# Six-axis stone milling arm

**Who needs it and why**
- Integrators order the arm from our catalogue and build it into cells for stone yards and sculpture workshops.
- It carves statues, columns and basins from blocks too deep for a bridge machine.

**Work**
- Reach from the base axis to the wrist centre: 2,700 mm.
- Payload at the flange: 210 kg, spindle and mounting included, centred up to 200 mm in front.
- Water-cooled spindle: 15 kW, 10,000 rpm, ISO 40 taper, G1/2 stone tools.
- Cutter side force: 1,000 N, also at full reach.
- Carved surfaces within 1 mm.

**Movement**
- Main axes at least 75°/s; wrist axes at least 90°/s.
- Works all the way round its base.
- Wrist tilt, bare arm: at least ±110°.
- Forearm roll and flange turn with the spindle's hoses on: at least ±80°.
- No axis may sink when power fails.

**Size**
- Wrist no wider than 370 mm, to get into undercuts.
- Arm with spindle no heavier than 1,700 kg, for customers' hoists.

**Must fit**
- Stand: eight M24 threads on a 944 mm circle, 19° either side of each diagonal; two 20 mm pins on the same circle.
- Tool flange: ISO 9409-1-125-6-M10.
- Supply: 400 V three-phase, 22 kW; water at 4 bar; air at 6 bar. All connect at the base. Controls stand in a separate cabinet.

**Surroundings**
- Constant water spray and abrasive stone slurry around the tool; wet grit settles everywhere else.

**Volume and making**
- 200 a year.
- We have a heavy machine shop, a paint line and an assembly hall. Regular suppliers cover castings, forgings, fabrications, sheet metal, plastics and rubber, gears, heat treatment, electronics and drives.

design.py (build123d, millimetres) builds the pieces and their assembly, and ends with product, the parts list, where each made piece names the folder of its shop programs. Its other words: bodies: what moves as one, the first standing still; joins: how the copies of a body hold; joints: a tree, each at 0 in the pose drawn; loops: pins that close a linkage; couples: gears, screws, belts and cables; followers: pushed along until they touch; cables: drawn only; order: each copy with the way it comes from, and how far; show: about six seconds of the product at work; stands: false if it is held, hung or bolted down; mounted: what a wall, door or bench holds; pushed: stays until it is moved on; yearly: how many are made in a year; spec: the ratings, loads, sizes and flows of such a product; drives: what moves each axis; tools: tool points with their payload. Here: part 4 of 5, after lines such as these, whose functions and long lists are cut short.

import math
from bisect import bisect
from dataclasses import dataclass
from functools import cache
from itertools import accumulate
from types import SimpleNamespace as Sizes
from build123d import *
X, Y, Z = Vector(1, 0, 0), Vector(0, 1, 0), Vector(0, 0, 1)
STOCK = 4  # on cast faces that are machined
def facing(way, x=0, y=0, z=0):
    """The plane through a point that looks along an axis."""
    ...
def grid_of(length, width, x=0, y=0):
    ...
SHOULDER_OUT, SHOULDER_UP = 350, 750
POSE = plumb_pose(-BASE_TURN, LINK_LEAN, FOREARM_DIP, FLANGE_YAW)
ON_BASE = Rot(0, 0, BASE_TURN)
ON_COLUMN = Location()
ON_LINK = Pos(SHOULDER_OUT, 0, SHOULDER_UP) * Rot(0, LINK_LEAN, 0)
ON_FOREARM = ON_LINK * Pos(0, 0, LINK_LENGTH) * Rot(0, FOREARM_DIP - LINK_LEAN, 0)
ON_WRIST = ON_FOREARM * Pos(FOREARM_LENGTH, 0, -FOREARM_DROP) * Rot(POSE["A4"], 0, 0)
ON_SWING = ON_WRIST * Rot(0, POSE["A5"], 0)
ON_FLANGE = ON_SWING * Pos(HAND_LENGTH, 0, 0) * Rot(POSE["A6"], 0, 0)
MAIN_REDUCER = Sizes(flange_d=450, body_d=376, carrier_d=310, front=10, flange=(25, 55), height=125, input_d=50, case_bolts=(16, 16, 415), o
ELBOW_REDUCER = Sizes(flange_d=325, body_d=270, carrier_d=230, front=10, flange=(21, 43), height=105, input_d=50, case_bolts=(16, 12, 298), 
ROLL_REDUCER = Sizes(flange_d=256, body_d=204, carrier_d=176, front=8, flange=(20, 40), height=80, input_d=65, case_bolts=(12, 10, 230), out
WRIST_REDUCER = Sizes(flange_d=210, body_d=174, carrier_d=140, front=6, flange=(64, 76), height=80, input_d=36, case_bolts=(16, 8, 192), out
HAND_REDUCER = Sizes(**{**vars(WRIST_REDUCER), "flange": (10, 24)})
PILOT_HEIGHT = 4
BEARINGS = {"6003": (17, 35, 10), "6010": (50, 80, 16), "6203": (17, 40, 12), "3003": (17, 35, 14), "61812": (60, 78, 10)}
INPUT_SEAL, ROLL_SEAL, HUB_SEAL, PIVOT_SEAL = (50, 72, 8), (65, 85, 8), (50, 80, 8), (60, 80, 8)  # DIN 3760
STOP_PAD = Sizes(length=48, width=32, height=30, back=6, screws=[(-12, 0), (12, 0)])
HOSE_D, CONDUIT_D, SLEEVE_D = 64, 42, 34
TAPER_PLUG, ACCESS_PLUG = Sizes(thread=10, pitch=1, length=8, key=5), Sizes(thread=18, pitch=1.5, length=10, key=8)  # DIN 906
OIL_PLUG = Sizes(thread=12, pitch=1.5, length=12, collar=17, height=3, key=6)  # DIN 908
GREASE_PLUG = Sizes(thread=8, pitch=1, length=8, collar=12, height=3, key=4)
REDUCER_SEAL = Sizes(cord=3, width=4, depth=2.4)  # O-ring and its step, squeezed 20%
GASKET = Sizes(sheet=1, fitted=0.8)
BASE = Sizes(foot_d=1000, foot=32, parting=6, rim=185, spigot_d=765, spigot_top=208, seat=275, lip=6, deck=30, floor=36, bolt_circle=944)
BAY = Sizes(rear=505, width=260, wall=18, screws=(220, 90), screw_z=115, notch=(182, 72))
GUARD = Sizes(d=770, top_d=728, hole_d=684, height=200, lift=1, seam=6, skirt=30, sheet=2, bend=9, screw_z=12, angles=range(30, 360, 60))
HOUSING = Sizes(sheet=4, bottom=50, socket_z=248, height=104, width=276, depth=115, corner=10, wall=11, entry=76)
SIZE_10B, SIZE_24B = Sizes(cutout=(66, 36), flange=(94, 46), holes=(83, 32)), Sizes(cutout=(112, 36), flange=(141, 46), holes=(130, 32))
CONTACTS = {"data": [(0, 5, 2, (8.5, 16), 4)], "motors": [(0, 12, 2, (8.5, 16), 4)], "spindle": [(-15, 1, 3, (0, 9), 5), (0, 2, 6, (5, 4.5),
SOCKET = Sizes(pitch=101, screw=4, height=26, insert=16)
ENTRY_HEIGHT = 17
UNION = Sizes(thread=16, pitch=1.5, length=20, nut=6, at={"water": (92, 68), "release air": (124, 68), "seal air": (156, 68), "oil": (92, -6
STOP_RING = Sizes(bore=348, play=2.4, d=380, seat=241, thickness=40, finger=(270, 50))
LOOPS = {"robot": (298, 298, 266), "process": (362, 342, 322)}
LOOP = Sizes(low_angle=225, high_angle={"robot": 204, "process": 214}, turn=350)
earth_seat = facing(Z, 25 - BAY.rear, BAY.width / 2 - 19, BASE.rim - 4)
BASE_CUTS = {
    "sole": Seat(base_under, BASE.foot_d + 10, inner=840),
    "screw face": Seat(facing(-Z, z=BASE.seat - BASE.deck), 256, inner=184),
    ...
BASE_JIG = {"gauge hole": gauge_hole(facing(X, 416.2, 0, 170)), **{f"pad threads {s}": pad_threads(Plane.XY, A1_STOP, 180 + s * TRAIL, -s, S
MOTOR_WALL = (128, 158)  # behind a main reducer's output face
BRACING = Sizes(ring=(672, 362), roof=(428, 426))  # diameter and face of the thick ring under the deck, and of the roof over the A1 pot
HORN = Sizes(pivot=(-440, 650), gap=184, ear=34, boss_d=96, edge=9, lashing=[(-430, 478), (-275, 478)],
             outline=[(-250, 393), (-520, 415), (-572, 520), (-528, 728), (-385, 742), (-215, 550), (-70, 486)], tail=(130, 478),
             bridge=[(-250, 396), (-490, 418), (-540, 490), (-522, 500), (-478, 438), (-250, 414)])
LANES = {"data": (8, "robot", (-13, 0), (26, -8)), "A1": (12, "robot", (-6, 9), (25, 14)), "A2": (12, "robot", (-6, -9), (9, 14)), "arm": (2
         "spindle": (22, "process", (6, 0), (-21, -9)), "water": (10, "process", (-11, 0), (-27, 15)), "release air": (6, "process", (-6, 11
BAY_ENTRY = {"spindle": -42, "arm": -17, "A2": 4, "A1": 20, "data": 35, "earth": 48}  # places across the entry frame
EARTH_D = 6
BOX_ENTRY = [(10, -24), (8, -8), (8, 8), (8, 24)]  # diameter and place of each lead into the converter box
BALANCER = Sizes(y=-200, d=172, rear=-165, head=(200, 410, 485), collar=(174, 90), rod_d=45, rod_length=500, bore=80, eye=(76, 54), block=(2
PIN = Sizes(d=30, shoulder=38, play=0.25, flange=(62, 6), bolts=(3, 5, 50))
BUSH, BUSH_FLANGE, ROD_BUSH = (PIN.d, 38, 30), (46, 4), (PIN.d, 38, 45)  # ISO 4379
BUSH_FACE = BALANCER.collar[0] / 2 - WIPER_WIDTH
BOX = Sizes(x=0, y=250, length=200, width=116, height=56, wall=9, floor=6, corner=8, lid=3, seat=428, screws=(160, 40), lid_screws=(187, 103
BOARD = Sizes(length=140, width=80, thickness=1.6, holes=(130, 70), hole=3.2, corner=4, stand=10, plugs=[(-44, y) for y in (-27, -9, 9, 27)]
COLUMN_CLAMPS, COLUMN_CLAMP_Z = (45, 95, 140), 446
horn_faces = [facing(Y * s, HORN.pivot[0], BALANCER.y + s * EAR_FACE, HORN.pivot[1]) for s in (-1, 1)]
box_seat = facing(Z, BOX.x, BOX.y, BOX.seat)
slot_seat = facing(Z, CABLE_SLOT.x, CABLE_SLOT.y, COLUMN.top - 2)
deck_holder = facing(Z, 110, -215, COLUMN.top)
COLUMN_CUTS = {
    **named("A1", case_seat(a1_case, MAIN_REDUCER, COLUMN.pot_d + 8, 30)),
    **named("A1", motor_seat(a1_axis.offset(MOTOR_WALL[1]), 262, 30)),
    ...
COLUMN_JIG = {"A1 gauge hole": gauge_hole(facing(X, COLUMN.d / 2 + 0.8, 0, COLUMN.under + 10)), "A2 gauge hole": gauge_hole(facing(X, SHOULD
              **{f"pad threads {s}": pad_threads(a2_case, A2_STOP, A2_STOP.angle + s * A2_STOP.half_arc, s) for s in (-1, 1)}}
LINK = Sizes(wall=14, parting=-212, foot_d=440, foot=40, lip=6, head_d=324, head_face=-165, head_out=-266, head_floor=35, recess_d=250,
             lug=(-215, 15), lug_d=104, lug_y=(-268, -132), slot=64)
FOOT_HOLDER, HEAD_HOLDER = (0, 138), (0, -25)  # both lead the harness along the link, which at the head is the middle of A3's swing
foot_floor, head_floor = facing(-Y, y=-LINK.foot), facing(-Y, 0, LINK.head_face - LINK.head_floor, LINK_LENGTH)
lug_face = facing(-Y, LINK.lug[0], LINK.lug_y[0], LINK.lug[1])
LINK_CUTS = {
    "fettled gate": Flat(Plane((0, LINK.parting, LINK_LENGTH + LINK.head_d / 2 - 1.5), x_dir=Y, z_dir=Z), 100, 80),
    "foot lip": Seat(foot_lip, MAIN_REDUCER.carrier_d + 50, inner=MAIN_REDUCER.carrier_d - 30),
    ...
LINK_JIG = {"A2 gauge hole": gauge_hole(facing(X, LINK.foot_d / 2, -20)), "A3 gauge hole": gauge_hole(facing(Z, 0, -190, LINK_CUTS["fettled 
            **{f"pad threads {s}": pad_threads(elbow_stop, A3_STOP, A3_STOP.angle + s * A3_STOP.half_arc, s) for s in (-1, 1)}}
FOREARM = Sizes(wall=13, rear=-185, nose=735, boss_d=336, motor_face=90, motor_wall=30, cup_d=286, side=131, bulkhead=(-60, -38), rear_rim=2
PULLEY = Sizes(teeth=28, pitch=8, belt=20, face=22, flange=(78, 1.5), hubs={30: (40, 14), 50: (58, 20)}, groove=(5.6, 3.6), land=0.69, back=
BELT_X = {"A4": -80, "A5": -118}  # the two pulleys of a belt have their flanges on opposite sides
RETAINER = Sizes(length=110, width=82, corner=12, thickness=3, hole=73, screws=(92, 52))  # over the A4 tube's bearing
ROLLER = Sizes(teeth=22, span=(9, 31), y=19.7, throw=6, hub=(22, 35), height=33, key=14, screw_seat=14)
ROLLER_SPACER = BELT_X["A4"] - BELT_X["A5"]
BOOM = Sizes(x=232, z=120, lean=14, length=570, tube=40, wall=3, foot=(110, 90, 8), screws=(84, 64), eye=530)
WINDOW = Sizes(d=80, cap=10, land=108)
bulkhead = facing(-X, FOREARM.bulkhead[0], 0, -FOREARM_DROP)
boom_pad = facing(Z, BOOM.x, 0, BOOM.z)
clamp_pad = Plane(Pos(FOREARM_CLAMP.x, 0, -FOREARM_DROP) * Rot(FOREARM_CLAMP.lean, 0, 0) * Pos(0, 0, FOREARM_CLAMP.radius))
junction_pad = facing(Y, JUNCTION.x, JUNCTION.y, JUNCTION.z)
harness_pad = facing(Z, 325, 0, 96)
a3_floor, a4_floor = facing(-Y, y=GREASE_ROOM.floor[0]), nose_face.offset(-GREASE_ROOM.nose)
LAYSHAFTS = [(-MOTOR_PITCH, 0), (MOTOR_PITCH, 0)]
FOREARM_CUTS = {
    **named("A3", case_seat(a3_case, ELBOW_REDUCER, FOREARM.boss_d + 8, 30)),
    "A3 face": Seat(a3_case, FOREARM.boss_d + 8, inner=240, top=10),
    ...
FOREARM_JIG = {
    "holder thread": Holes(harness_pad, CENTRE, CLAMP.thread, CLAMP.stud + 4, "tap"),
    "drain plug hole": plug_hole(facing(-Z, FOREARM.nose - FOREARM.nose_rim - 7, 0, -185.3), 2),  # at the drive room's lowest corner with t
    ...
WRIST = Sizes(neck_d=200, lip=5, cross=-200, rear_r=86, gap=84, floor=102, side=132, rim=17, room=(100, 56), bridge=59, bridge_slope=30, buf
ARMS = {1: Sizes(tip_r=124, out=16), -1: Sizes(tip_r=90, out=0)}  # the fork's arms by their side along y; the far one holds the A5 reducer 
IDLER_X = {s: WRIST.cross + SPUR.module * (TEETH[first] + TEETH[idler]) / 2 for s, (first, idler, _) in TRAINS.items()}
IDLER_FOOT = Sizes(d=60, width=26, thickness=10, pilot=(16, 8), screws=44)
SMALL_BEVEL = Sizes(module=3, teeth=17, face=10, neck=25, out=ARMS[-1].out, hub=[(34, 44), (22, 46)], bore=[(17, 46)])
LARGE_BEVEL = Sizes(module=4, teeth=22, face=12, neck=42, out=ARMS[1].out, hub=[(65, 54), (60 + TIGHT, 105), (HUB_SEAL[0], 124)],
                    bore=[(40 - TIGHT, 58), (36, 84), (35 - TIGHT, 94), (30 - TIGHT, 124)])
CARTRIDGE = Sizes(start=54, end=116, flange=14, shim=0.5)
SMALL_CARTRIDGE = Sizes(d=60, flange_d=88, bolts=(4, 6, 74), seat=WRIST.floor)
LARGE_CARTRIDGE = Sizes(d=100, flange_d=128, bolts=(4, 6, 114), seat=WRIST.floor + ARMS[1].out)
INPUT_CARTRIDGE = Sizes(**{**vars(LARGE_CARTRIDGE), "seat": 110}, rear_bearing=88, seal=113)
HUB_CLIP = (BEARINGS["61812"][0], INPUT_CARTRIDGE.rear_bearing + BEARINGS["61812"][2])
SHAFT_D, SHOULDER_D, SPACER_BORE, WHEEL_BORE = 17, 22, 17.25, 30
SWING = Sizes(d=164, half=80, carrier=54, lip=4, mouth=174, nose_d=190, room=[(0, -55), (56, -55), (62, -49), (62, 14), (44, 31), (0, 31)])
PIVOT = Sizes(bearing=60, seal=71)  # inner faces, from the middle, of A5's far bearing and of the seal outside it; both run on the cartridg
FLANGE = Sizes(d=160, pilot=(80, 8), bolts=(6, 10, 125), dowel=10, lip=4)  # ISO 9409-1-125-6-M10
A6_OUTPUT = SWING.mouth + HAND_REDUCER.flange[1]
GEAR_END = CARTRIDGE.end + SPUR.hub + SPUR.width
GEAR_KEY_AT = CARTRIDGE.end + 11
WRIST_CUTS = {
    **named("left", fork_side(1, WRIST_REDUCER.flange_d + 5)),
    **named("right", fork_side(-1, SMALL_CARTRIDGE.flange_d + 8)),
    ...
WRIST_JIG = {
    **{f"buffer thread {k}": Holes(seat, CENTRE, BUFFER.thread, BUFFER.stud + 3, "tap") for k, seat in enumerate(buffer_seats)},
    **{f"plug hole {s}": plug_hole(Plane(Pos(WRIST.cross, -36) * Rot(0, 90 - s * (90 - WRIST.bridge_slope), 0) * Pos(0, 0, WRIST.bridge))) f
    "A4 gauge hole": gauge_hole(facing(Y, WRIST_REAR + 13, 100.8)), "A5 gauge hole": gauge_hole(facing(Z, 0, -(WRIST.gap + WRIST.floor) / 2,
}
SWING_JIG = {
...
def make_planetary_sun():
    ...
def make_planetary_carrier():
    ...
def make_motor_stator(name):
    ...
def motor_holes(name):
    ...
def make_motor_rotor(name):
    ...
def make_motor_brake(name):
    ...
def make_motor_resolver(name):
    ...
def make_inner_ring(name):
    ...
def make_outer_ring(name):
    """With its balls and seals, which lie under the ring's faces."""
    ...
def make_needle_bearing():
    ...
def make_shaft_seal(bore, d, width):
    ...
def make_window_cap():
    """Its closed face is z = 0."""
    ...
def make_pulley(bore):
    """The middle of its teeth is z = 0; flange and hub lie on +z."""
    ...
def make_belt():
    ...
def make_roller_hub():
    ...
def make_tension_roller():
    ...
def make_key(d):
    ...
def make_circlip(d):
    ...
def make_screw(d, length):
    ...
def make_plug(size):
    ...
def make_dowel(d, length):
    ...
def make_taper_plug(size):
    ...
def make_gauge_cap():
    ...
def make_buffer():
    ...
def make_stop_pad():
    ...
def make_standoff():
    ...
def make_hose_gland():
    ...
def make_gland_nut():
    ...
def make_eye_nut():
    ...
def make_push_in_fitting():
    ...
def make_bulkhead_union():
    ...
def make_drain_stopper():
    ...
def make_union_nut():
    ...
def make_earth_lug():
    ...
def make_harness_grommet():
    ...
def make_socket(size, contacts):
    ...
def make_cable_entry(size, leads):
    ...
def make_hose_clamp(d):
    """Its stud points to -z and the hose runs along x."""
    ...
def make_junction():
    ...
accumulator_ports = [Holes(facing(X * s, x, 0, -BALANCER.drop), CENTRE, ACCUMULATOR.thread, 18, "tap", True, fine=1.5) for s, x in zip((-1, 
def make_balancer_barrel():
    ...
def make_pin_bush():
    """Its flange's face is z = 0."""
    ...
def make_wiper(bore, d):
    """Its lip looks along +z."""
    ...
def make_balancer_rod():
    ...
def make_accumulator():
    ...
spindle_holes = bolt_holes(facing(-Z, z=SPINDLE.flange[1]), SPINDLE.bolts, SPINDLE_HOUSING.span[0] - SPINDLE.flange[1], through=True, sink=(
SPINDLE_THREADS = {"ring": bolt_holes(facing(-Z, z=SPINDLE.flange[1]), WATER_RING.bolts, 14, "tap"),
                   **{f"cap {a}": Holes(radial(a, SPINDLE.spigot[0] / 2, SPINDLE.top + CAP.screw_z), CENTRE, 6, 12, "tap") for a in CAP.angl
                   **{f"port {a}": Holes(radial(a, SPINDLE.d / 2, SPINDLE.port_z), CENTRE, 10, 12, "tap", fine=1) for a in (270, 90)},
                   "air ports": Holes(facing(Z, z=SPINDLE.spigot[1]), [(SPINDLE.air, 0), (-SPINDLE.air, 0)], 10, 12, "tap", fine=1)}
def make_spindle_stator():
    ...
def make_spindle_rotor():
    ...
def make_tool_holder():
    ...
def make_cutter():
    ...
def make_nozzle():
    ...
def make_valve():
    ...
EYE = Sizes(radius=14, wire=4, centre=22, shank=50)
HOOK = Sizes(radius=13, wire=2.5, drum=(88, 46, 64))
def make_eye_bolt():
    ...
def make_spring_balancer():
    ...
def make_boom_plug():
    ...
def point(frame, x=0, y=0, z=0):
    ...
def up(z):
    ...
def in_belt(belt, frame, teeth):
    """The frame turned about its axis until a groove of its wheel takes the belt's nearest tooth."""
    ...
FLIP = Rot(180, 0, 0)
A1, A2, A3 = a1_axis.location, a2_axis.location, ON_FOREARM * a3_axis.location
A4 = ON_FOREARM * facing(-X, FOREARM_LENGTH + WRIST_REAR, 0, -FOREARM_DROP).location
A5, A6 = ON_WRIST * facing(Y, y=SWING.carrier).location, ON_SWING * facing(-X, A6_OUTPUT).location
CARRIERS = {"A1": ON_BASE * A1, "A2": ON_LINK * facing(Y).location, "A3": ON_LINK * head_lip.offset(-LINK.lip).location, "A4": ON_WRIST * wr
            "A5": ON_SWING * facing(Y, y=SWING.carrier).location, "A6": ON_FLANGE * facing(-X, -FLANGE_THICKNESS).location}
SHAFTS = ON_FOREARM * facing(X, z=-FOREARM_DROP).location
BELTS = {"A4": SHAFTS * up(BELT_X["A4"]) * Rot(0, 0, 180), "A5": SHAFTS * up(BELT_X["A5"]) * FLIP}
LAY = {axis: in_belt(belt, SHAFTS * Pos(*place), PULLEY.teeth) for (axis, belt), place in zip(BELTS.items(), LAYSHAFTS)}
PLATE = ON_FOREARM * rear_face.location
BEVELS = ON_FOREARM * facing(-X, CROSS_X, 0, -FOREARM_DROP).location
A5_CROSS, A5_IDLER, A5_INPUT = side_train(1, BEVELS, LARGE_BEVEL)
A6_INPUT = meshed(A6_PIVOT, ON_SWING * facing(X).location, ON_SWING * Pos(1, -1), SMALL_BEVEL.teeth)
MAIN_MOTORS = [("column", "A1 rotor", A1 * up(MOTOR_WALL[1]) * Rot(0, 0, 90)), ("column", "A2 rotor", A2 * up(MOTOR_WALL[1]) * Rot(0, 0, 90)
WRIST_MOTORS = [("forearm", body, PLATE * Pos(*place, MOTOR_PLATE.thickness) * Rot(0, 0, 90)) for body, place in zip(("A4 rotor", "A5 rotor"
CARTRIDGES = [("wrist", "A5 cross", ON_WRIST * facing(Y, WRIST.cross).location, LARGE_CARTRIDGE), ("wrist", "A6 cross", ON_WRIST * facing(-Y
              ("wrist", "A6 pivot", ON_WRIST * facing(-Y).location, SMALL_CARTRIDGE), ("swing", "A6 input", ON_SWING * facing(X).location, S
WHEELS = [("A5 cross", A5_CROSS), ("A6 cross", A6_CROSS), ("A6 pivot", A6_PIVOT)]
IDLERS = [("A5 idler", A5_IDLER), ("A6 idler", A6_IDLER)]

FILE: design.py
IDLER_PINS = [("wrist", ON_WRIST * facing(Y * s, x, s * ARMS[s].out).location) for s, x in IDLER_X.items()]
LAYSHAFT_BODIES = {"A4": "A4 rotor", "A5": "A5 layshaft"}
PLANETARIES = [("A5 rotor", "A5 layshaft", SHAFTS * Pos(*LAYSHAFTS[1], FOREARM.rear)), ("A6 rotor", "A6 shaft", SHAFTS * up(FOREARM.rear))]
ROLLER_SEATS = [ON_FOREARM * place for place in FOREARM_CUTS["roller threads"].places()]
ROLLER_HUBS = [ROLLER_SEATS[0] * Rot(0, 0, 180), ROLLER_SEATS[1] * up(ROLLER_SPACER)]
ROTORS = {**{body: frame for _, body, frame in MAIN_MOTORS}, **{body: frame * Rot(0, 0, -90) for _, body, frame in WRIST_MOTORS[1:]}, "A4 rotor": LAY["A4"] * up(MOTOR_X) * FLIP}  # each key in its keyway
COVERS = {s: ON_WRIST * facing(Y * s, y=s * (WRIST.side + arm.out + GASKET.fitted)).location for s, arm in ARMS.items()}
SQUEEZED = up(-(GASKET.sheet + GASKET.fitted) / 2)
# each bearing: the body and the copy that hold its outer ring, the same for its inner ring, and its place
BEARING_PLACES = {
    "6003": [*(("forearm", "Forearm-1", body, f"{axis} layshaft-1", LAY[axis] * up(FOREARM.bulkhead[0])) for axis, body in LAYSHAFT_BODIES.items()),
             ("A5 tube", "Large bevel gear-1", "A6 shaft", "A6 shaft-1", BEVELS * up(LARGE_BEVEL.bore[1][1]))],
    "6010": [("forearm", "Forearm-1", "A4 tube", "A4 tube-1", SHAFTS * up(FOREARM.bulkhead[0]))],
    "6203": [*((fixed, f"Small cartridge-{k}" if k else "Large cartridge-1", moving, f"Small bevel shaft-{k}" if k else "Large bevel shaft-1", frame * up(z))
               for k, (fixed, moving, frame, size) in enumerate(CARTRIDGES[:4]) for z in (CARTRIDGE.start, size.seat + CARTRIDGE.flange - BEARINGS["6203"][2])),
             ("A5 tube", "Large bevel gear-1", "A6 shaft", "A6 shaft-1", BEVELS * up(SMALL_BEVEL.hub[-1][1]))],
    "3003": [(body, gear, "wrist", f"Idler pin-{k + 1}", frame * up(IDLER_AT)) for k, ((body, frame), gear) in enumerate(zip(IDLERS, ("Small idler gear-1", "Idler gear-1")))],
    "61812": [("swing", "Swing housing-1", "wrist", "Small cartridge-2", ON_WRIST * facing(-Y).location * up(PIVOT.bearing)),
              *(("wrist", "Input cartridge-1", "A5 tube", "Large bevel gear-1", BEVELS * up(z)) for z in (CARTRIDGE.start, INPUT_CARTRIDGE.rear_bearing))],
}


def balancer_line(a2):
    """Length and slope from the trunnion to the rod's pin at an angle of A2."""
    eye = (Pos(SHOULDER_OUT, 0, SHOULDER_UP) * Rot(0, a2 + 90, 0) * Pos(LINK.lug[0], 0, LINK.lug[1])).position
    run, rise = eye.X - HORN.pivot[0], eye.Z - HORN.pivot[1]
    return math.hypot(run, rise), math.degrees(math.atan2(rise, run))


ROD_OUT, BARREL_SLOPE = balancer_line(POSE["A2"])
BARREL = Pos(HORN.pivot[0], BALANCER.y, HORN.pivot[1]) * Rot(0, -BARREL_SLOPE, 0)
ROD_EYE = BARREL * Pos(ROD_OUT, 0)
PINS = [*(("column", face.location) for face in horn_faces), ("link", ON_LINK * lug_face.location)]
GUARD_AT = ON_BASE * up(BASE.rim + GUARD.lift + GUARD.height) * FLIP
PANEL = ON_BASE * facing(X, -BAY.rear - HOUSING.sheet).location
HOUSING_AT = PANEL * Pos(HOUSING.socket_z, 0, HOUSING.sheet + GASKET.fitted)
BOX_AT = box_seat.location
LID_AT = BOX_AT * up(BOX.height + GASKET.fitted)
BOOM_FOOT = ON_FOREARM * boom_pad.location
BOOM_AT = BOOM_FOOT * up(BOOM.foot[2]) * Rot(0, BOOM.lean, 0)
EYE_AT = BOOM_AT * BOOM_CUTS["eye bolt hole"].plane.location
HOOK_AT = Pos(*point(EYE_AT, z=EYE.centre)) * up(EYE.wire + HOOK.wire - EYE.radius - HOOK.radius)
FLANGE_AT = ON_FLANGE * facing(X).location
STAY_AT = FLANGE_AT * up(-STAY.thickness)
VALVE_AT = FLANGE_AT * ADAPTER_CUTS["valve threads"].plane.location
SPINDLE_AT = ON_FLANGE * Pos(SPINDLE_OUT, 0)
CAP_AT = SPINDLE_AT * up(SPINDLE.top + CAP.height) * FLIP
JUNCTION_AT = ON_FOREARM * junction_pad.location
CLAMPS = [*(("column", COLUMN_CUTS[f"clamp thread {a}"].plane.location * Rot(0, 0, 90)) for a in COLUMN_CLAMPS), *(("link", ON_LINK * place * Rot(0, 0, 90)) for place in LINK_CUTS["clamp threads"].places()),
          ("forearm", ON_FOREARM * clamp_pad.location), ("flange", STAY_AT * Pos(*STAY.clamp) * FLIP)]
LOOP_HOLDERS = {name: [("base", ON_BASE * Rot(0, 0, LOOP.low_angle) * Pos(low, 0, BASE.floor) * Rot(0, 0, 90)), ("column", Rot(0, 0, LOOP.high_angle[name]) * Pos(high, 0, BRACING.ring[1]) * Rot(0, 0, -90) * FLIP)]
                for name, (low, _, high) in LOOPS.items()}
ARM_HOLDERS = [("column", deck_holder.location), ("link", ON_LINK * foot_floor.offset(STOCK).location * Pos(*FOOT_HOLDER) * Rot(0, 0, 90)),
               ("link", ON_LINK * head_floor.location * Pos(*HEAD_HOLDER) * Rot(0, 0, 90)), ("forearm", ON_FOREARM * harness_pad.location * Rot(0, 0, 90))]
JIGGED = {"Base": ("base", ON_BASE, BASE_JIG), "Column": ("column", ON_COLUMN, COLUMN_JIG), "Link arm": ("link", ON_LINK, LINK_JIG), "Forearm": ("forearm", ON_FOREARM, FOREARM_JIG),
          "Wrist body": ("wrist", ON_WRIST, WRIST_JIG), "Swing housing": ("swing", ON_SWING, SWING_JIG), "Tool flange": ("flange", FLANGE_AT, FLANGE_CUTS)}


def on(body, frame, holes, lift=0):
    return [(body, frame * place) for place in holes.places(lift)]


def each(lists):
    return [item for items in lists for item in items]


def holes_for(word):
    """Body, frame and holes of every feature with this word in its name."""
    return [(body, frame, holes) for body, frame, features in JIGGED.values() for name, holes in features.items() if word in name]


# ISO 4762 screws: thread, length and places
SCREWS = {
    "Guard screw": (6, 12, each(on("base", GUARD_AT, holes) for holes in skirt_holes(GUARD).values())),
    "Panel screw": (6, 12, on("base", ON_BASE, BASE_CUTS["bay threads"], HOUSING.sheet)),
    "Socket screw": (SOCKET.screw, 8, each(on("base", PANEL, holes, 4) for holes in SOCKET_THREADS.values())),
    "Connector screw": (4, 12, on("base", HOUSING_AT, HOUSING_CUTS["rim threads"], GASKET.fitted + HOUSING.sheet)),
    "Entry screw": (SOCKET.screw, 25, [*on("base", HOUSING_AT, HOUSING_CUTS["entry threads"], ENTRY_HEIGHT), *on("column", BOX_AT, BOX_CUTS["entry threads"], ENTRY_HEIGHT)]),
    "Pad screw": (6, 16, each(on(*row, STOP_PAD.back) for row in holes_for("pad threads"))),
    "Earth screw": (6, 12, on("base", ON_BASE, BASE_CUTS["earth thread"], 1)),
    "A1 carrier screw": (16, 55, on("base", CARRIERS["A1"], carrier_holes(MAIN_REDUCER), BASE.deck)),
    "A1 case screw": (16, 55, on("column", A1, case_holes(MAIN_REDUCER))),
    "A2 case screw": (16, 55, on("column", A2, case_holes(MAIN_REDUCER))),
    "A2 carrier screw": (16, 60, on("link", CARRIERS["A2"], carrier_holes(MAIN_REDUCER), LINK.foot)),
    "A3 carrier screw": (16, 60, on("link", CARRIERS["A3"], carrier_holes(ELBOW_REDUCER), LINK.head_floor)),
    "A3 case screw": (12, 40, on("forearm", A3, case_holes(ELBOW_REDUCER))),
    "A4 case screw": (10, 40, on("forearm", A4, case_holes(ROLL_REDUCER))),
    "A4 carrier screw": (10, 80, on("wrist", CARRIERS["A4"], carrier_holes(ROLL_REDUCER))),
    "A5 case screw": (8, 30, on("wrist", ON_WRIST, WRIST_CUTS["reducer threads"], WRIST_REDUCER.flange[1] - WRIST_REDUCER.flange[0])),
    "A5 carrier screw": (10, 70, on("swing", CARRIERS["A5"], carrier_holes(WRIST_REDUCER))),
    "A6 case screw": (8, 30, on("swing", A6, case_holes(HAND_REDUCER))),
    "A6 carrier screw": (10, 70, on("flange", CARRIERS["A6"], carrier_holes(HAND_REDUCER))),
    "Main motor screw": (12, 35, each(on(body, frame, motor_holes("main")) for body, _, frame in MAIN_MOTORS)),
    "Wrist motor screw": (8, 25, each(on(body, frame, motor_holes("wrist")) for body, _, frame in WRIST_MOTORS)),
    "Motor plate screw": (8, 35, on("forearm", PLATE, MOTOR_PLATE_CUTS["screw holes"])),
    "Gearbox screw": (5, 20, each(on("forearm", frame, planetary_holes) for _, _, frame in PLANETARIES)),
    "Retainer screw": (5, 12, on("forearm", ON_FOREARM, FOREARM_CUTS["retainer threads"], RETAINER.thickness)),
    "A4 roller screw": (8, 30, [("forearm", ROLLER_HUBS[0] * up(ROLLER.screw_seat))]),
    "A5 roller screw": (8, 70, [("forearm", ROLLER_HUBS[1] * up(ROLLER.screw_seat))]),
    "Pin screw": (5, 16, each(on(body, frame, PIN_CUTS["screw holes"]) for body, frame in PINS)),
    "Slot cover screw": (6, 12, on("column", ON_COLUMN, COLUMN_CUTS["cover threads"], BOX.lid)),
    "Box screw": (6, 16, on("column", ON_COLUMN, COLUMN_CUTS["box threads"], BOX.floor)),
    "Board screw": (3, 8, [("column", BOX_AT * Pos(x, y, BOX.floor + BOARD.stand + BOARD.thickness)) for x, y in grid_of(*BOARD.holes)]),
    "Lid screw": (4, 10, on("column", BOX_AT, BOX_CUTS["lid threads"], GASKET.fitted + BOX.lid)),
    "Junction screw": (6, 16, on("forearm", ON_FOREARM, FOREARM_CUTS["junction threads"], 6)),
    "Boom screw": (8, 25, on("forearm", ON_FOREARM, FOREARM_CUTS["boom threads"], BOOM.foot[2])),
    "Cartridge screw": (6, 16, each(on(body, frame, cartridge_cuts(size)["screw holes"]) for body, _, frame, size in CARTRIDGES)),
    "Idler screw": (6, 20, each(on("wrist", ON_WRIST, WRIST_CUTS[f"{side} idler threads"], IDLER_FOOT.thickness) for side in ("left", "right"))),
    "Cover screw": (5, 20, each(on("wrist", frame, cover_cuts(s)["screw holes"]) for s, frame in COVERS.items())),
    "Flange screw": (10, 25, on("flange", FLANGE_AT, ADAPTER_CUTS["flange holes"])),
    "Bracket screw": (8, 30, on("flange", FLANGE_AT, ADAPTER_CUTS["plate threads"], BRACKET.plate)),
    "Housing screw": (8, 20, on("flange", FLANGE_AT * up(BRACKET.adapter), SPINDLE_PLATE_CUTS["housing holes"])),
    "Spindle screw": (6, 25, on("flange", SPINDLE_AT, spindle_holes)),
    "Ring screw": (6, 25, on("flange", SPINDLE_AT, WATER_RING_CUTS["screw holes"])),
    "Cap screw": (6, 12, each(on("flange", CAP_AT, holes) for holes in skirt_holes(CAP).values())),
    "Stay screw": (6, 25, [("flange", STAY_AT * Pos(x, y) * FLIP) for x, y in STAY.screws]),
    "Valve screw": (5, 50, on("flange", FLANGE_AT, ADAPTER_CUTS["valve threads"], VALVE.size[2])),
}
PLACES = {
    "Base": [("base", ON_BASE)],
    "Guard ring": [("base", GUARD_AT * Rot(0, 0, a)) for a in (0, 180)],
    "Connector panel": [("base", PANEL)],
    "Panel gasket": [("base", HOUSING_AT * SQUEEZED)],
    "Connector housing": [("base", HOUSING_AT)],
    "Bay cable entry": [("base", HOUSING_AT * housing_under.location)],
    **{name: [("base", PANEL * place * FLIP)] for name, (_, place) in zip(("Spindle socket", "Motor socket", "Socket"), SOCKETS)},
    "Bulkhead union": [("base", PANEL * Pos(*at) * FLIP) for at in UNION.at.values()],
    "Union nut": [("base", PANEL * Pos(*at, HOUSING.sheet)) for at in UNION.at.values()],
    "Drain stopper": [("base", PANEL * Pos(*UNION.at["oil"], -20) * FLIP)],
    "Drain fitting": on("base", CARRIERS["A1"], carrier_drain),
    "Earth lug": [("base", ON_BASE * earth_seat.location * Rot(0, 0, -90))],
    "Stop ring": [("stop ring", ON_BASE * up(STOP_RING.seat) * Rot(0, 0, 180))],
    "Conduit holder": each(LOOP_HOLDERS.values()),
    "Column": [("column", ON_COLUMN)],
    "Slot cover": [("column", slot_seat.location)],
    "Harness grommet": [("column", slot_seat.location)],
    "Reducer seal": [("column", axis * up(MAIN_REDUCER.flange[1] + REDUCER_SEAL.depth / 2)) for axis in (A1, A2)],
    "Main reducer case": [("column", A1), ("column", A2)],
    "Main reducer carrier": [("base", CARRIERS["A1"]), ("link", CARRIERS["A2"])],
    "Main reducer input gear": [(body, frame * up(-MOTOR_WALL[1])) for _, body, frame in MAIN_MOTORS[:2]],
    "Input seal": [*((body, frame * up(-PILOT_HEIGHT - 5) * FLIP) for body, _, frame in MAIN_MOTORS[:2]), ("forearm", ON_FOREARM * a3_floor.offset(-FOREARM_CUTS["A3 seal bore"].depth).location)],
    "Roll seal": [("forearm", ON_FOREARM * a4_floor.offset(-FOREARM_CUTS["A4 seal bore"].depth).location)],
    **{f"{kind} motor {part}": [(moving, ROTORS[moving]) if part == "rotor" else (fixed, frame) for fixed, moving, frame in motors]
       for kind, motors in (("Main", MAIN_MOTORS), ("Wrist", WRIST_MOTORS)) for part in ("stator", "rotor", "brake", "resolver")},
    "Oil plug": [*on("column", ON_COLUMN, COLUMN_CUTS["A1 oil holes"]), *on("column", ON_COLUMN, COLUMN_CUTS["A2 oil holes"])],
    "Grease plug": each(on("wrist", frame, cover_cuts(s)["grease hole"]) for s, frame in COVERS.items()),
    "Access plug": on("forearm", PLATE, MOTOR_PLATE_CUTS["access holes"]),
    "Taper plug": [*each(on(*row) for row in holes_for("plug hole")), *on("link", CARRIERS["A2"], carrier_drain)],
    "Gauge cap": each(on(*row) for row in holes_for("gauge hole")),
    "Stop pad": [(body, frame * holes.plane.location) for body, frame, holes in holes_for("pad threads")],
    "Stop buffer": each(on(*row) for row in holes_for("buffer thread")),
    "Converter box": [("column", BOX_AT)],
    "Box lid": [("column", LID_AT)],
    "Lid gasket": [("column", LID_AT * SQUEEZED)],
    "Resolver board": [("column", BOX_AT * up(BOX.floor + BOARD.stand))],
    "Standoff": [("column", BOX_AT * Pos(x, y, BOX.floor)) for x, y in grid_of(*BOARD.holes)],
    "Box cable entry": [("column", BOX_AT * box_end.location)],
    "Harness holder": ARM_HOLDERS,
    "Counterbalance barrel": [("barrel", BARREL)],
    "Counterbalance rod": [("rod", ROD_EYE)],
    "Accumulator": each(on("barrel", BARREL, port) for port in accumulator_ports),
    "Pin bush": [("barrel", BARREL * facing(Y * s).location * up(BUSH_FACE)) for s in (-1, 1)],
    "Trunnion wiper": [("barrel", BARREL * facing(Y * s).location * up(BUSH_FACE)) for s in (-1, 1)],
    "Rod wiper": [("rod", ROD_EYE * facing(Y * s).location * up(ROD_BUSH[2] / 2)) for s in (-1, 1)],
    "Rod bush": [("rod", ROD_EYE * facing(-Y).location * up(-ROD_BUSH[2] / 2))],
    "Trunnion pin": PINS[:2],
    "Rod pin": PINS[2:],
    "Link arm": [("link", ON_LINK)],
    "Forearm": [("forearm", ON_FOREARM)],
    **{f"{axis} reducer {part}": [place] for axis, *places in (
        ("A3", ("forearm", A3), ("link", CARRIERS["A3"]), ("A3 rotor", A3)), ("A4", ("forearm", A4), ("wrist", CARRIERS["A4"]), ("A4 tube", A4)),
        ("A5", ("wrist", A5), ("swing", CARRIERS["A5"]), ("A5 input", A5_INPUT * up(SWING.carrier - ARMS[1].out))), ("A6", ("swing", A6), ("flange", CARRIERS["A6"]), ("A6 input", A6_INPUT * up(A6_OUTPUT) * FLIP)))
       for part, place in zip(("case", "carrier", "input gear"), places)},
    "Motor plate": [("forearm", PLATE)],
    "Plate dowel": on("forearm", ON_FOREARM, FOREARM_CUTS["plate dowels"], -11),
    "Window cap": [("forearm", JUNCTION_AT * up(WINDOW.cap - FOREARM_CUTS["window bore"].depth))],
    "Harness junction": [("forearm", JUNCTION_AT)],
    **{f"{axis} layshaft": [(body, LAY[axis])] for axis, body in LAYSHAFT_BODIES.items()},
    "Planetary case": [("forearm", frame) for _, _, frame in PLANETARIES],
    "Planetary sun": [(body, frame) for body, _, frame in PLANETARIES],
    "Planetary carrier": [("A5 layshaft", LAY["A5"] * up(FOREARM.rear)), PLANETARIES[1][1:]],
    "Tube pulley": [("A4 tube", SHAFTS * up(BELT_X["A4"]))],
    "Pulley": [*((body, LAY[axis] * up(BELT_X[axis]) * FLIP) for axis, body in LAYSHAFT_BODIES.items()), ("A5 tube", SHAFTS * up(BELT_X["A5"]))],
    "Timing belt": [("forearm", frame) for frame in BELTS.values()],
    "Bearing retainer": [("forearm", ON_FOREARM * bulkhead.location)],
    "Roller spacer": [("forearm", ROLLER_SEATS[1])],
    "Roller hub": [("forearm", frame) for frame in ROLLER_HUBS],
    "Tension roller": [(f"{axis} roller", in_belt(BELTS[axis], frame * Pos(ROLLER.throw, 0), ROLLER.teeth)) for axis, frame in zip(BELTS, ROLLER_HUBS)],
    "A4 tube": [("A4 tube", SHAFTS)],
    "A5 tube": [("A5 tube", SHAFTS)],
    "A6 shaft": [("A6 shaft", SHAFTS)],
    "Tube key": [("A4 tube", SHAFTS * key_at(A4_TUBE.d, z)) for z in A4_TUBE.keys],
    "Shaft key": [*((body, LAY[axis] * key_at(LAYSHAFT_D, LAYSHAFT_CUTS[axis]["keyway"].plane.origin.Z)) for axis, body in LAYSHAFT_BODIES.items()),
                  *(("A5 tube", SHAFTS * key_at(A5_TUBE.d, z)) for z in A5_TUBE.keys), ("A5 input", A5_INPUT * key_at(WHEEL_BORE, GEAR_KEY_AT))],
    "Tube circlip": [("A4 tube", SHAFTS * up(PULLEY_REAR["A4"]) * FLIP)],
    "Shaft circlip": [*((body, LAY[axis] * up(BELT_X[axis] + PULLEY.face / 2)) for axis, body in LAYSHAFT_BODIES.items()), *(("A5 tube", SHAFTS * up(z)) for z in A5_TUBE.clips), ("A5 input", A5_INPUT * up(GEAR_END))],
    "Needle bearing": [("A4 tube", SHAFTS * up(A4_TUBE.span[0]))],
    **{f"Bearing {name} outer ring": [(row[0], row[4]) for row in rows] for name, rows in BEARING_PLACES.items()},
    **{f"Bearing {name} inner ring": [(row[2], row[4]) for row in rows] for name, rows in BEARING_PLACES.items()},
    "Wrist body": [("wrist", ON_WRIST)],
    "Hub seal": [("wrist", BEVELS * up(INPUT_CARTRIDGE.seal + HUB_SEAL[2]) * FLIP)],
    "Hub circlip": [("A5 tube", BEVELS * up(HUB_CLIP[1]))],
    "Large bevel gear": [("A5 tube", BEVELS)],
    "Small bevel gear": [("A6 shaft", BEVELS)],
    "Bearing spacer": [("A6 shaft", BEVELS)],
    "Large bevel shaft": [("A5 cross", A5_CROSS * up(-ARMS[1].out))],
    "Small bevel shaft": [*WHEELS[1:], ("A6 input", A6_INPUT)],
    **{f"{name} cartridge": [(body, frame) for body, _, frame, size in CARTRIDGES if size is kind] for name, kind in (("Large", LARGE_CARTRIDGE), ("Small", SMALL_CARTRIDGE), ("Input", INPUT_CARTRIDGE))},
    **{f"{name} shim": [(body, frame * up(size.seat)) for body, _, frame, size in CARTRIDGES if size.d == kind.d] for name, kind in (("Large", LARGE_CARTRIDGE), ("Small", SMALL_CARTRIDGE))},
    "Spur gear": WHEELS,
    "Large spur gear": [("A5 input", A5_INPUT)],
    "Gear key": [*((body, frame * key_at(SHAFT_D, GEAR_KEY_AT)) for body, frame in (*WHEELS, ("A6 input", A6_INPUT))), *(("A6 shaft", SHAFTS * key_at(SHAFT_D, z)) for z in A6_SHAFT.keys),
                 ("A5 layshaft", LAY["A5"] * key_at(SHAFT_D, A6_SHAFT.keys[0]))],
    "Small idler gear": IDLERS[:1],
    "Idler gear": IDLERS[1:],
    "Idler pin": IDLER_PINS,
    "Circlip": [*((body, frame * up(GEAR_END)) for body, frame in WHEELS), *(("wrist", frame * up(GEAR_END - 1)) for _, frame in IDLERS), ("A6 shaft", SHAFTS * up(*A6_SHAFT.clips))],
    "Wrist cover": [("wrist", COVERS[-1])],
    "Large wrist cover": [("wrist", COVERS[1])],
    "Cover gasket": [("wrist", COVERS[-1] * SQUEEZED)],
    "Large cover gasket": [("wrist", COVERS[1] * SQUEEZED)],
    "Swing housing": [("swing", ON_SWING)],
    "Pivot seal": [("swing", ON_SWING * facing(Y, y=-PIVOT.seal - PIVOT_SEAL[2]).location)],
    "Tool flange": [("flange", FLANGE_AT)],
    "Flange dowel": on("flange", FLANGE_AT, FLANGE_CUTS["dowel hole"], -11),
    "Adapter plate": [("flange", FLANGE_AT)],
    "Spindle plate": [("flange", FLANGE_AT * up(BRACKET.adapter))],
    "Bracket dowel": on("flange", FLANGE_AT, ADAPTER_CUTS["plate dowels"], -8),
    "Spindle housing": [("flange", SPINDLE_AT)],
    "Spindle stator": [("flange", SPINDLE_AT)],
    "Spindle rotor": [("spindle", SPINDLE_AT)],
    "Tool holder": [("spindle", SPINDLE_AT)],
    "Diamond cutter": [("spindle", SPINDLE_AT)],
    "Water ring": [("flange", SPINDLE_AT)],
    "Water seal": [("flange", SPINDLE_AT * Pos(x, y, SPINDLE.flange[1] - 0.6)) for x, y in NOZZLES],
    "Nozzle": [("flange", SPINDLE_AT * Rot(0, 0, a) * Pos(SPINDLE.channel, 0, SPINDLE.nose[1])) for a in (270, 90)],
    "Water fitting": each(on("flange", SPINDLE_AT, SPINDLE_THREADS[f"port {a}"]) for a in (270, 90)),
    "Air fitting": on("flange", SPINDLE_AT, SPINDLE_THREADS["air ports"]),
    "Water valve": [("flange", VALVE_AT)],
    "Spindle cap": [("flange", CAP_AT)],
    "Hose gland": [("flange", CAP_AT * FLIP)],
    "Gland nut": [("flange", CAP_AT * up(CAP.sheet))],
    "Hose stay": [("flange", STAY_AT)],
    "Hose clamp": CLAMPS,
    "Boom foot": [("forearm", BOOM_FOOT)],
    "Boom": [("forearm", BOOM_AT)],
    "Boom plug": [("forearm", BOOM_AT * up(BOOM.length))],
    "Eye bolt": [("forearm", EYE_AT)],
    "Eye nut": [("forearm", EYE_AT * up(-BOOM.tube) * FLIP)],
    "Spring balancer": [("forearm", HOOK_AT)],
    **{name: places for name, (_, _, places) in SCREWS.items()},
}


def placed(name, piece=None):
    piece = piece or make_screw(*SCREWS[name][:2])
    return [place * piece for _, place in PLACES[name]]


if __name__ == "__main__":
    assembly = Compound(children=[
        *placed("Base", make_base()),  # Base
        *placed("Guard ring", make_guard_ring()),  # Guard ring

        *placed("Connector panel", make_connector_panel()),  # Connector panel
        *placed("Panel gasket", make_panel_gasket()),  # Panel gasket
        *placed("Connector housing", make_connector_housing()),  # Connector housing
        *placed("Bay cable entry", make_cable_entry(SIZE_24B, [(LANES[name][0] if name in LANES else EARTH_D, y) for name, y in BAY_ENTRY.items()])),  # Bay cable entry
        *placed("Socket", make_socket(SIZE_10B, CONTACTS["data"])),  # Socket
        *placed("Spindle socket", make_socket(SIZE_10B, CONTACTS["spindle"])),  # Spindle socket
        *placed("Motor socket", make_socket(SIZE_24B, CONTACTS["motors"])),  # Motor socket
        *placed("Bulkhead union", make_bulkhead_union()),  # Bulkhead union
        *placed("Union nut", make_union_nut()),  # Union nut
        *placed("Drain stopper", make_drain_stopper()),  # Drain stopper
        *placed("Drain fitting", make_push_in_fitting()),  # Drain fitting
        *placed("Earth lug", make_earth_lug()),  # Earth lug
        *placed("Stop ring", make_stop_ring()),  # Stop ring
        *placed("Conduit holder", make_hose_clamp(CONDUIT_D)),  # Conduit holder
        *placed("Column", make_column()),  # Column
        *placed("Slot cover", make_slot_cover()),  # Slot cover
        *placed("Harness grommet", make_harness_grommet()),  # Harness grommet
        *placed("Reducer seal", Torus((MAIN_REDUCER.body_d + REDUCER_SEAL.cord) / 2, REDUCER_SEAL.cord / 2)),  # Reducer seal
        *placed("Main reducer case", make_reducer_case("main")),  # Main reducer case
        *placed("Main reducer carrier", make_reducer_carrier("main")),  # Main reducer carrier
        *placed("Main reducer input gear", make_reducer_input("main")),  # Main reducer input gear
        *placed("Input seal", make_shaft_seal(*INPUT_SEAL)),  # Input seal
        *placed("Roll seal", make_shaft_seal(*ROLL_SEAL)),  # Roll seal
        *placed("Main motor stator", make_motor_stator("main")),  # Main motor stator
        *placed("Main motor rotor", make_motor_rotor("main")),  # Main motor rotor
        *placed("Main motor brake", make_motor_brake("main")),  # Main motor brake
        *placed("Main motor resolver", make_motor_resolver("main")),  # Main motor resolver
        *placed("Wrist motor stator", make_motor_stator("wrist")),  # Wrist motor stator
        *placed("Wrist motor rotor", make_motor_rotor("wrist")),  # Wrist motor rotor
        *placed("Wrist motor brake", make_motor_brake("wrist")),  # Wrist motor brake
        *placed("Wrist motor resolver", make_motor_resolver("wrist")),  # Wrist motor resolver
        *placed("Oil plug", make_plug(OIL_PLUG)),  # Oil plug
        *placed("Grease plug", make_plug(GREASE_PLUG)),  # Grease plug
        *placed("Access plug", make_taper_plug(ACCESS_PLUG)),  # Access plug
        *placed("Taper plug", make_taper_plug(TAPER_PLUG)),  # Taper plug
        *placed("Gauge cap", make_gauge_cap()),  # Gauge cap
        *placed("Stop pad", make_stop_pad()),  # Stop pad
        *placed("Stop buffer", make_buffer()),  # Stop buffer
        *placed("Converter box", make_converter_box()),  # Converter box
        *placed("Box lid", make_box_lid()),  # Box lid
        *placed("Lid gasket", make_lid_gasket()),  # Lid gasket
        *placed("Resolver board", make_resolver_board()),  # Resolver board
        *placed("Standoff", make_standoff()),  # Standoff
        *placed("Box cable entry", make_cable_entry(SIZE_10B, BOX_ENTRY)),  # Box cable entry
        *placed("Harness holder", make_hose_clamp(SLEEVE_D)),  # Harness holder
        *placed("Counterbalance barrel", make_balancer_barrel()),  # Counterbalance barrel
        *placed("Counterbalance rod", make_balancer_rod()),  # Counterbalance rod
        *placed("Accumulator", make_accumulator()),  # Accumulator
        *placed("Pin bush", make_pin_bush()),  # Pin bush
        *placed("Trunnion wiper", make_wiper(PIN.shoulder, BUSH_FLANGE[0])),  # Trunnion wiper
        *placed("Rod wiper", make_wiper(*ROD_BUSH[:2])),  # Rod wiper
        *placed("Rod bush", sleeve(*ROD_BUSH[:2], 0, ROD_BUSH[2], 0.5)),  # Rod bush
        *placed("Trunnion pin", make_trunnion_pin()),  # Trunnion pin
        *placed("Rod pin", make_rod_pin()),  # Rod pin
        *placed("Link arm", make_link_arm()),  # Link arm
        *placed("Forearm", make_forearm()),  # Forearm
        *placed("A3 reducer case", make_reducer_case("A3")),  # A3 reducer case
        *placed("A3 reducer carrier", make_reducer_carrier("A3")),  # A3 reducer carrier
        *placed("A3 reducer input gear", make_reducer_input("A3")),  # A3 reducer input gear
        *placed("A4 reducer case", make_reducer_case("A4")),  # A4 reducer case
        *placed("A4 reducer carrier", make_reducer_carrier("A4")),  # A4 reducer carrier
        *placed("A4 reducer input gear", make_reducer_input("A4")),  # A4 reducer input gear
        *placed("A5 reducer case", make_reducer_case("A5")),  # A5 reducer case
        *placed("A5 reducer carrier", make_reducer_carrier("A5")),  # A5 reducer carrier
        *placed("A5 reducer input gear", make_reducer_input("A5")),  # A5 reducer input gear
        *placed("A6 reducer case", make_reducer_case("A6")),  # A6 reducer case
        *placed("A6 reducer carrier", make_reducer_carrier("A6")),  # A6 reducer carrier
        *placed("A6 reducer input gear", make_reducer_input("A6")),  # A6 reducer input gear
        *placed("Motor plate", make_motor_plate()),  # Motor plate
        *placed("Plate dowel", make_dowel(8, 24)),  # Plate dowel
        *placed("Window cap", make_window_cap()),  # Window cap
        *placed("Harness junction", make_junction()),  # Harness junction
        *placed("A4 layshaft", make_a4_layshaft()),  # A4 layshaft
        *placed("A5 layshaft", make_a5_layshaft()),  # A5 layshaft
        *placed("Planetary case", make_planetary_case()),  # Planetary case
        *placed("Planetary sun", make_planetary_sun()),  # Planetary sun
        *placed("Planetary carrier", make_planetary_carrier()),  # Planetary carrier
        *placed("Tube pulley", make_pulley(A4_TUBE.d)),  # Tube pulley
        *placed("Pulley", make_pulley(LAYSHAFT_D)),  # Pulley
        *placed("Bearing retainer", make_bearing_retainer()),  # Bearing retainer
        *placed("Timing belt", make_belt()),  # Timing belt
        *placed("Roller spacer", make_roller_spacer()),  # Roller spacer
        *placed("Roller hub", make_roller_hub()),  # Roller hub
        *placed("Tension roller", make_tension_roller()),  # Tension roller
        *placed("A4 tube", make_a4_tube()),  # A4 tube
        *placed("A5 tube", make_a5_tube()),  # A5 tube
        *placed("A6 shaft", make_a6_shaft()),  # A6 shaft
        *placed("Tube key", make_key(A4_TUBE.d)),  # Tube key
        *placed("Shaft key", make_key(A5_TUBE.d)),  # Shaft key
        *placed("Tube circlip", make_circlip(A4_TUBE.d)),  # Tube circlip
        *placed("Shaft circlip", make_circlip(A5_TUBE.d)),  # Shaft circlip
        *placed("Needle bearing", make_needle_bearing()),  # Needle bearing
        *placed("Bearing 6003 outer ring", make_outer_ring("6003")),  # Bearing 6003 outer ring
        *placed("Bearing 6010 outer ring", make_outer_ring("6010")),  # Bearing 6010 outer ring
        *placed("Bearing 6203 outer ring", make_outer_ring("6203")),  # Bearing 6203 outer ring
        *placed("Bearing 3003 outer ring", make_outer_ring("3003")),  # Bearing 3003 outer ring
        *placed("Bearing 61812 outer ring", make_outer_ring("61812")),  # Bearing 61812 outer ring
        *placed("Bearing 6003 inner ring", make_inner_ring("6003")),  # Bearing 6003 inner ring
        *placed("Bearing 6010 inner ring", make_inner_ring("6010")),  # Bearing 6010 inner ring
        *placed("Bearing 6203 inner ring", make_inner_ring("6203")),  # Bearing 6203 inner ring
        *placed("Bearing 3003 inner ring", make_inner_ring("3003")),  # Bearing 3003 inner ring
        *placed("Bearing 61812 inner ring", make_inner_ring("61812")),  # Bearing 61812 inner ring
        *placed("Wrist body", make_wrist_body()),  # Wrist body
        *placed("Hub seal", make_shaft_seal(*HUB_SEAL)),  # Hub seal
        *placed("Hub circlip", make_circlip(HUB_CLIP[0])),  # Hub circlip
        *placed("Large bevel gear", make_large_bevel_gear()),  # Large bevel gear
        *placed("Small bevel gear", make_small_bevel_gear()),  # Small bevel gear
        *placed("Bearing spacer", make_bearing_spacer()),  # Bearing spacer
        *placed("Large bevel shaft", make_large_bevel_shaft()),  # Large bevel shaft
        *placed("Small bevel shaft", make_small_bevel_shaft()),  # Small bevel shaft
        *placed("Large cartridge", make_large_cartridge()),  # Large cartridge
        *placed("Small cartridge", make_small_cartridge()),  # Small cartridge
        *placed("Input cartridge", make_input_cartridge()),  # Input cartridge
        *placed("Large shim", make_large_shim()),  # Large shim
        *placed("Small shim", make_small_shim()),  # Small shim
        *placed("Spur gear", make_spur_gear()),  # Spur gear
        *placed("Large spur gear", make_large_spur_gear()),  # Large spur gear
        *placed("Gear key", make_key(SHAFT_D)),  # Gear key
        *placed("Small idler gear", make_small_idler_gear()),  # Small idler gear
        *placed("Idler gear", make_idler_gear()),  # Idler gear
        *placed("Idler pin", make_idler_pin()),  # Idler pin
        *placed("Circlip", make_circlip(SHAFT_D)),  # Circlip
        *placed("Wrist cover", make_wrist_cover()),  # Wrist cover
        *placed("Large wrist cover", make_large_wrist_cover()),  # Large wrist cover
        *placed("Cover gasket", make_cover_gasket()),  # Cover gasket
        *placed("Large cover gasket", make_large_cover_gasket()),  # Large cover gasket
        *placed("Swing housing", make_swing_housing()),  # Swing housing
        *placed("Pivot seal", make_shaft_seal(*PIVOT_SEAL)),  # Pivot seal
        *placed("Tool flange", make_tool_flange()),  # Tool flange
        *placed("Flange dowel", make_dowel(FLANGE.dowel, 24)),  # Flange dowel
        *placed("Adapter plate", make_adapter_plate()),  # Adapter plate
        *placed("Spindle plate", make_spindle_plate()),  # Spindle plate
        *placed("Bracket dowel", make_dowel(8, 32)),  # Bracket dowel
        *placed("Spindle housing", make_spindle_housing()),  # Spindle housing
        *placed("Spindle stator", make_spindle_stator()),  # Spindle stator
        *placed("Spindle rotor", make_spindle_rotor()),  # Spindle rotor
        *placed("Tool holder", make_tool_holder()),  # Tool holder
        *placed("Diamond cutter", make_cutter()),  # Diamond cutter
        *placed("Water ring", make_water_ring()),  # Water ring
        *placed("Water seal", Torus(sum(WATER_RING.seal) / 2, WATER_RING.seal[1] / 2)),  # Water seal
        *placed("Nozzle", make_nozzle()),  # Nozzle
        *placed("Water fitting", make_push_in_fitting()),  # Water fitting
        *placed("Air fitting", make_push_in_fitting()),  # Air fitting
        *placed("Water valve", make_valve()),  # Water valve
        *placed("Spindle cap", make_spindle_cap()),  # Spindle cap
        *placed("Hose gland", make_hose_gland()),  # Hose gland
        *placed("Gland nut", make_gland_nut()),  # Gland nut
        *placed("Hose stay", make_hose_stay()),  # Hose stay
        *placed("Hose clamp", make_hose_clamp(HOSE_D)),  # Hose clamp
        *placed("Boom foot", make_boom_foot()),  # Boom foot
        *placed("Boom", make_boom()),  # Boom
        *placed("Boom plug", make_boom_plug()),  # Boom plug
        *placed("Eye bolt", make_eye_bolt()),  # Eye bolt
        *placed("Eye nut", make_eye_nut()),  # Eye nut
        *placed("Spring balancer", make_spring_balancer()),  # Spring balancer
        *placed("Guard screw"),  # Guard screw
        *placed("Panel screw"),  # Panel screw
        *placed("Socket screw"),  # Socket screw
        *placed("Connector screw"),  # Connector screw
        *placed("Entry screw"),  # Entry screw
        *placed("Pad screw"),  # Pad screw
        *placed("Earth screw"),  # Earth screw
        *placed("A1 carrier screw"),  # A1 carrier screw
        *placed("A1 case screw"),  # A1 case screw
        *placed("A2 case screw"),  # A2 case screw
        *placed("A2 carrier screw"),  # A2 carrier screw
        *placed("A3 carrier screw"),  # A3 carrier screw
        *placed("A3 case screw"),  # A3 case screw
        *placed("A4 case screw"),  # A4 case screw
        *placed("A4 carrier screw"),  # A4 carrier screw
        *placed("A5 case screw"),  # A5 case screw
        *placed("A5 carrier screw"),  # A5 carrier screw
        *placed("A6 case screw"),  # A6 case screw
        *placed("A6 carrier screw"),  # A6 carrier screw
        *placed("Main motor screw"),  # Main motor screw
        *placed("Wrist motor screw"),  # Wrist motor screw
        *placed("Motor plate screw"),  # Motor plate screw
        *placed("Gearbox screw"),  # Gearbox screw
        *placed("Retainer screw"),  # Retainer screw
        *placed("A4 roller screw"),  # A4 roller screw
        *placed("A5 roller screw"),  # A5 roller screw
        *placed("Pin screw"),  # Pin screw
        *placed("Slot cover screw"),  # Slot cover screw
        *placed("Box screw"),  # Box screw
        *placed("Board screw"),  # Board screw
        *placed("Lid screw"),  # Lid screw
        *placed("Junction screw"),  # Junction screw
        *placed("Boom screw"),  # Boom screw
        *placed("Cartridge screw"),  # Cartridge screw
        *placed("Idler screw"),  # Idler screw
        *placed("Cover screw"),  # Cover screw
        *placed("Flange screw"),  # Flange screw
        *placed("Bracket screw"),  # Bracket screw
        *placed("Housing screw"),  # Housing screw
        *placed("Spindle screw"),  # Spindle screw
        *placed("Ring screw"),  # Ring screw
        *placed("Cap screw"),  # Cap screw
        *placed("Stay screw"),  # Stay screw
        *placed("Valve screw"),  # Valve screw
    ])

# ---------------------------------------------------------------- the product

WHITE, SILVER, BLACK = "#e4e2d8 paint", "#c2c1b8 paint", "#1e1e20 paint"
IRON, CAST_ALLOY, ALLOY, GEAR_STEEL, SHAFT_STEEL = "ductile iron", "aluminium A356", "aluminium 6061-T6", "case-hardening steel 16MnCr5", "alloy steel 42CrMo4"
MADE = {
    "Base": (IRON, WHITE), "Column": (IRON, WHITE), "Link arm": (IRON, WHITE), "Forearm": (CAST_ALLOY, WHITE), "Wrist body": (CAST_ALLOY, SILVER), "Swing housing": (IRON, SILVER),
    "Guard ring": ("steel DC01", BLACK), "Connector housing": (CAST_ALLOY, "dark grey paint"), "Slot cover": ("aluminium 5052-H32", BLACK), "Converter box": (ALLOY, BLACK),
    "Box lid": ("aluminium 5052-H32", BLACK), "Resolver board": ("FR4", "green"), "Trunnion pin": (SHAFT_STEEL, "blackened steel"), "Rod pin": (SHAFT_STEEL, "blackened steel"),
    "Motor plate": (ALLOY, WHITE), "A4 layshaft": ("steel C45", "steel"), "A5 layshaft": ("steel C45", "steel"), "A4 tube": (SHAFT_STEEL, "steel"), "A5 tube": ("steel C45", "steel"), "A6 shaft": (SHAFT_STEEL, "steel"),
    "Input cartridge": ("steel C45", "steel"), "Large bevel gear": (GEAR_STEEL, "steel"), "Small bevel gear": (GEAR_STEEL, "steel"), "Large bevel shaft": (GEAR_STEEL, "steel"), "Small bevel shaft": (GEAR_STEEL, "steel"),
    "Large cartridge": ("steel C45", "steel"), "Small cartridge": ("stainless steel 420", "stainless steel"), "Spur gear": (GEAR_STEEL, "steel"), "Idler gear": (GEAR_STEEL, "steel"), "Idler pin": (SHAFT_STEEL, "steel"),
    "Wrist cover": (ALLOY, SILVER), "Tool flange": (SHAFT_STEEL, "nickel"), "Adapter plate": (ALLOY, "aluminium"), "Spindle plate": (ALLOY, "aluminium"), "Spindle housing": (ALLOY, "aluminium"),
    "Water ring": (ALLOY, "aluminium"), "Spindle cap": ("aluminium 3003-H14", "#4a4846 paint"), "Hose stay": ("stainless steel 304", "stainless steel"), "Boom foot": ("mild steel S235", WHITE), "Boom": ("mild steel S235", WHITE),
    "Large spur gear": (GEAR_STEEL, "steel"), "Small idler gear": (GEAR_STEEL, "steel"), "Roller spacer": ("steel C45", "steel"),
    **{name: ("rubber NBR", "black rubber") for name in ("Cover gasket", "Lid gasket", "Large cover gasket", "Panel gasket")},
    "Large wrist cover": (ALLOY, SILVER), "Connector panel": ("mild steel S235", "dark grey paint"), "Stop ring": ("structural steel S355", "zinc steel"),
    "Bearing retainer": ("mild steel S235", "zinc steel"), "Small shim": ("stainless steel 304", "stainless steel"), "Large shim": ("stainless steel 304", "stainless steel"),
    "Bearing spacer": ("steel C45", "steel"),
}


def bought(name, material, finish, grams, threads=(), **more):
    return {"bought": name, "material": material, "finish": finish, "grams": grams, **({"threads": list(threads)} if threads else {}), **more}


def thread(male, d, pitch, start, end):
    return {"male": male, "d": d, "pitch": pitch, "from": [0, 0, start], "to": [0, 0, end]}


def reducer_pieces(prefix, size, name, finish, grams):
    return {f"{prefix} reducer case": bought(name, "steel", finish, grams[0]), f"{prefix} reducer input gear": bought(name, "steel", "steel", grams[2]),
            f"{prefix} reducer carrier": bought(name, "steel", "blackened steel", grams[1], () if size.grip else carrier_holes(size).threads() + carrier_drain.threads() * (size is MAIN_REDUCER))}


def motor_pieces(prefix, name, grams):
    return {f"{prefix} motor {part}": bought(name, "steel", finish, g) for part, finish, g in zip(("stator", "rotor", "brake", "resolver"), (BLACK, "steel", "zinc steel", "copper"), grams)}


def ring_grams(name, share):
    bore, d, width = BEARINGS[name]
    return round(share * 0.0047 * (d * d - bore * bore) * width)


COUNTERBALANCE = "hydropneumatic counterbalance cylinder 80/45 x 290, trunnion mount, 250 bar"
SPINDLE_UNIT = "water-cooled stone milling motor spindle 400 V 15 kW, 10000 rpm, ISO 40 with drawbar, encoder and thermistor"
IN_THE_SPRAY = [f"{name} screw" for name in ("Connector", "Cover", "Bracket", "Housing", "Spindle", "Ring", "Cap", "Stay", "Valve")]
PAINTED_OVER = {"A2 carrier screw": WHITE, "A3 carrier screw": WHITE, "A4 case screw": SILVER}  # their heads get the arm's top coat once they are tight
# A1 and A2 run in oil behind an O-ring and a shaft seal; A1 drains through its carrier to a stopped union on the connector panel.
# A3, A4 and the wrist run in semi-fluid grease, each room behind its own seal and plugs; their case flanges, the cartridges, the motor plate and the forearm's motors are set with sealant on machined faces
BOUGHT = {
    **reducer_pieces("Main", MAIN_REDUCER, "cycloidal reducer 255 to 1, 7000 N m, with sealed angular contact main bearings for 29 kN m", BLACK, (44000, 55000, 1700)),
    **reducer_pieces("A3", ELBOW_REDUCER, "cycloidal reducer 250 to 1, 4900 N m, with sealed angular contact main bearings for 11 kN m", WHITE, (12000, 35000, 3000)),
    **reducer_pieces("A4", ROLL_REDUCER, "hollow cycloidal reducer 220 to 1, 1400 N m, with sealed main bearings for 4 kN m", SILVER, (6500, 12500, 1100)),
    **reducer_pieces("A5", WRIST_REDUCER, "cycloidal reducer 41 to 1, 1100 N m, with input shaft and sealed main bearings for 3 kN m", SILVER, (4300, 8700, 900)),
    **reducer_pieces("A6", HAND_REDUCER, "cycloidal reducer 53 to 1, 1100 N m, with input sleeve and sealed main bearings for 3 kN m", SILVER, (4500, 8700, 550)),
    **{f"Planetary {part}": bought("planetary gearbox 3 to 1, size 84, 40 N m, peak 80 N m, 6000 rpm, sealed", "steel", "steel", grams) for part, grams in (("case", 1350), ("sun", 200), ("carrier", 150))},
    **motor_pieces("Main", "AC servo motor 400 V 6.6 kW, 32 N m, peak 80 N m, 4000 rpm, with 24 V holding brake 60 N m and resolver", (19000, 8000, 3500, 300)),
    **motor_pieces("Wrist", "AC servo motor 400 V 2.6 kW, 8 N m, peak 22 N m, 5000 rpm, with 24 V holding brake 13 N m and resolver", (6500, 2500, 700, 200)),
    **{f"Bearing {name} {ring} ring": bought(f"ball bearing {name}-2RS, {size[0]} x {size[1]} x {size[2]}", "bearing steel", "steel", ring_grams(name, share))
       for name, size in BEARINGS.items() for ring, share in (("inner", 0.3), ("outer", 0.7))},
    "Needle bearing": bought("drawn cup needle bearing HK3016-2RS, 30 x 37 x 16", "bearing steel", "steel", 31),
    "Input seal": bought("rotary shaft seal 50 x 72 x 8, type A, FKM", "rubber FKM", "black rubber", 34),
    "Roll seal": bought("rotary shaft seal 65 x 85 x 8, type A, FKM", "rubber FKM", "black rubber", 40),
    "Hub seal": bought("rotary shaft seal 50 x 80 x 8, type A, FKM", "rubber FKM", "black rubber", 46),
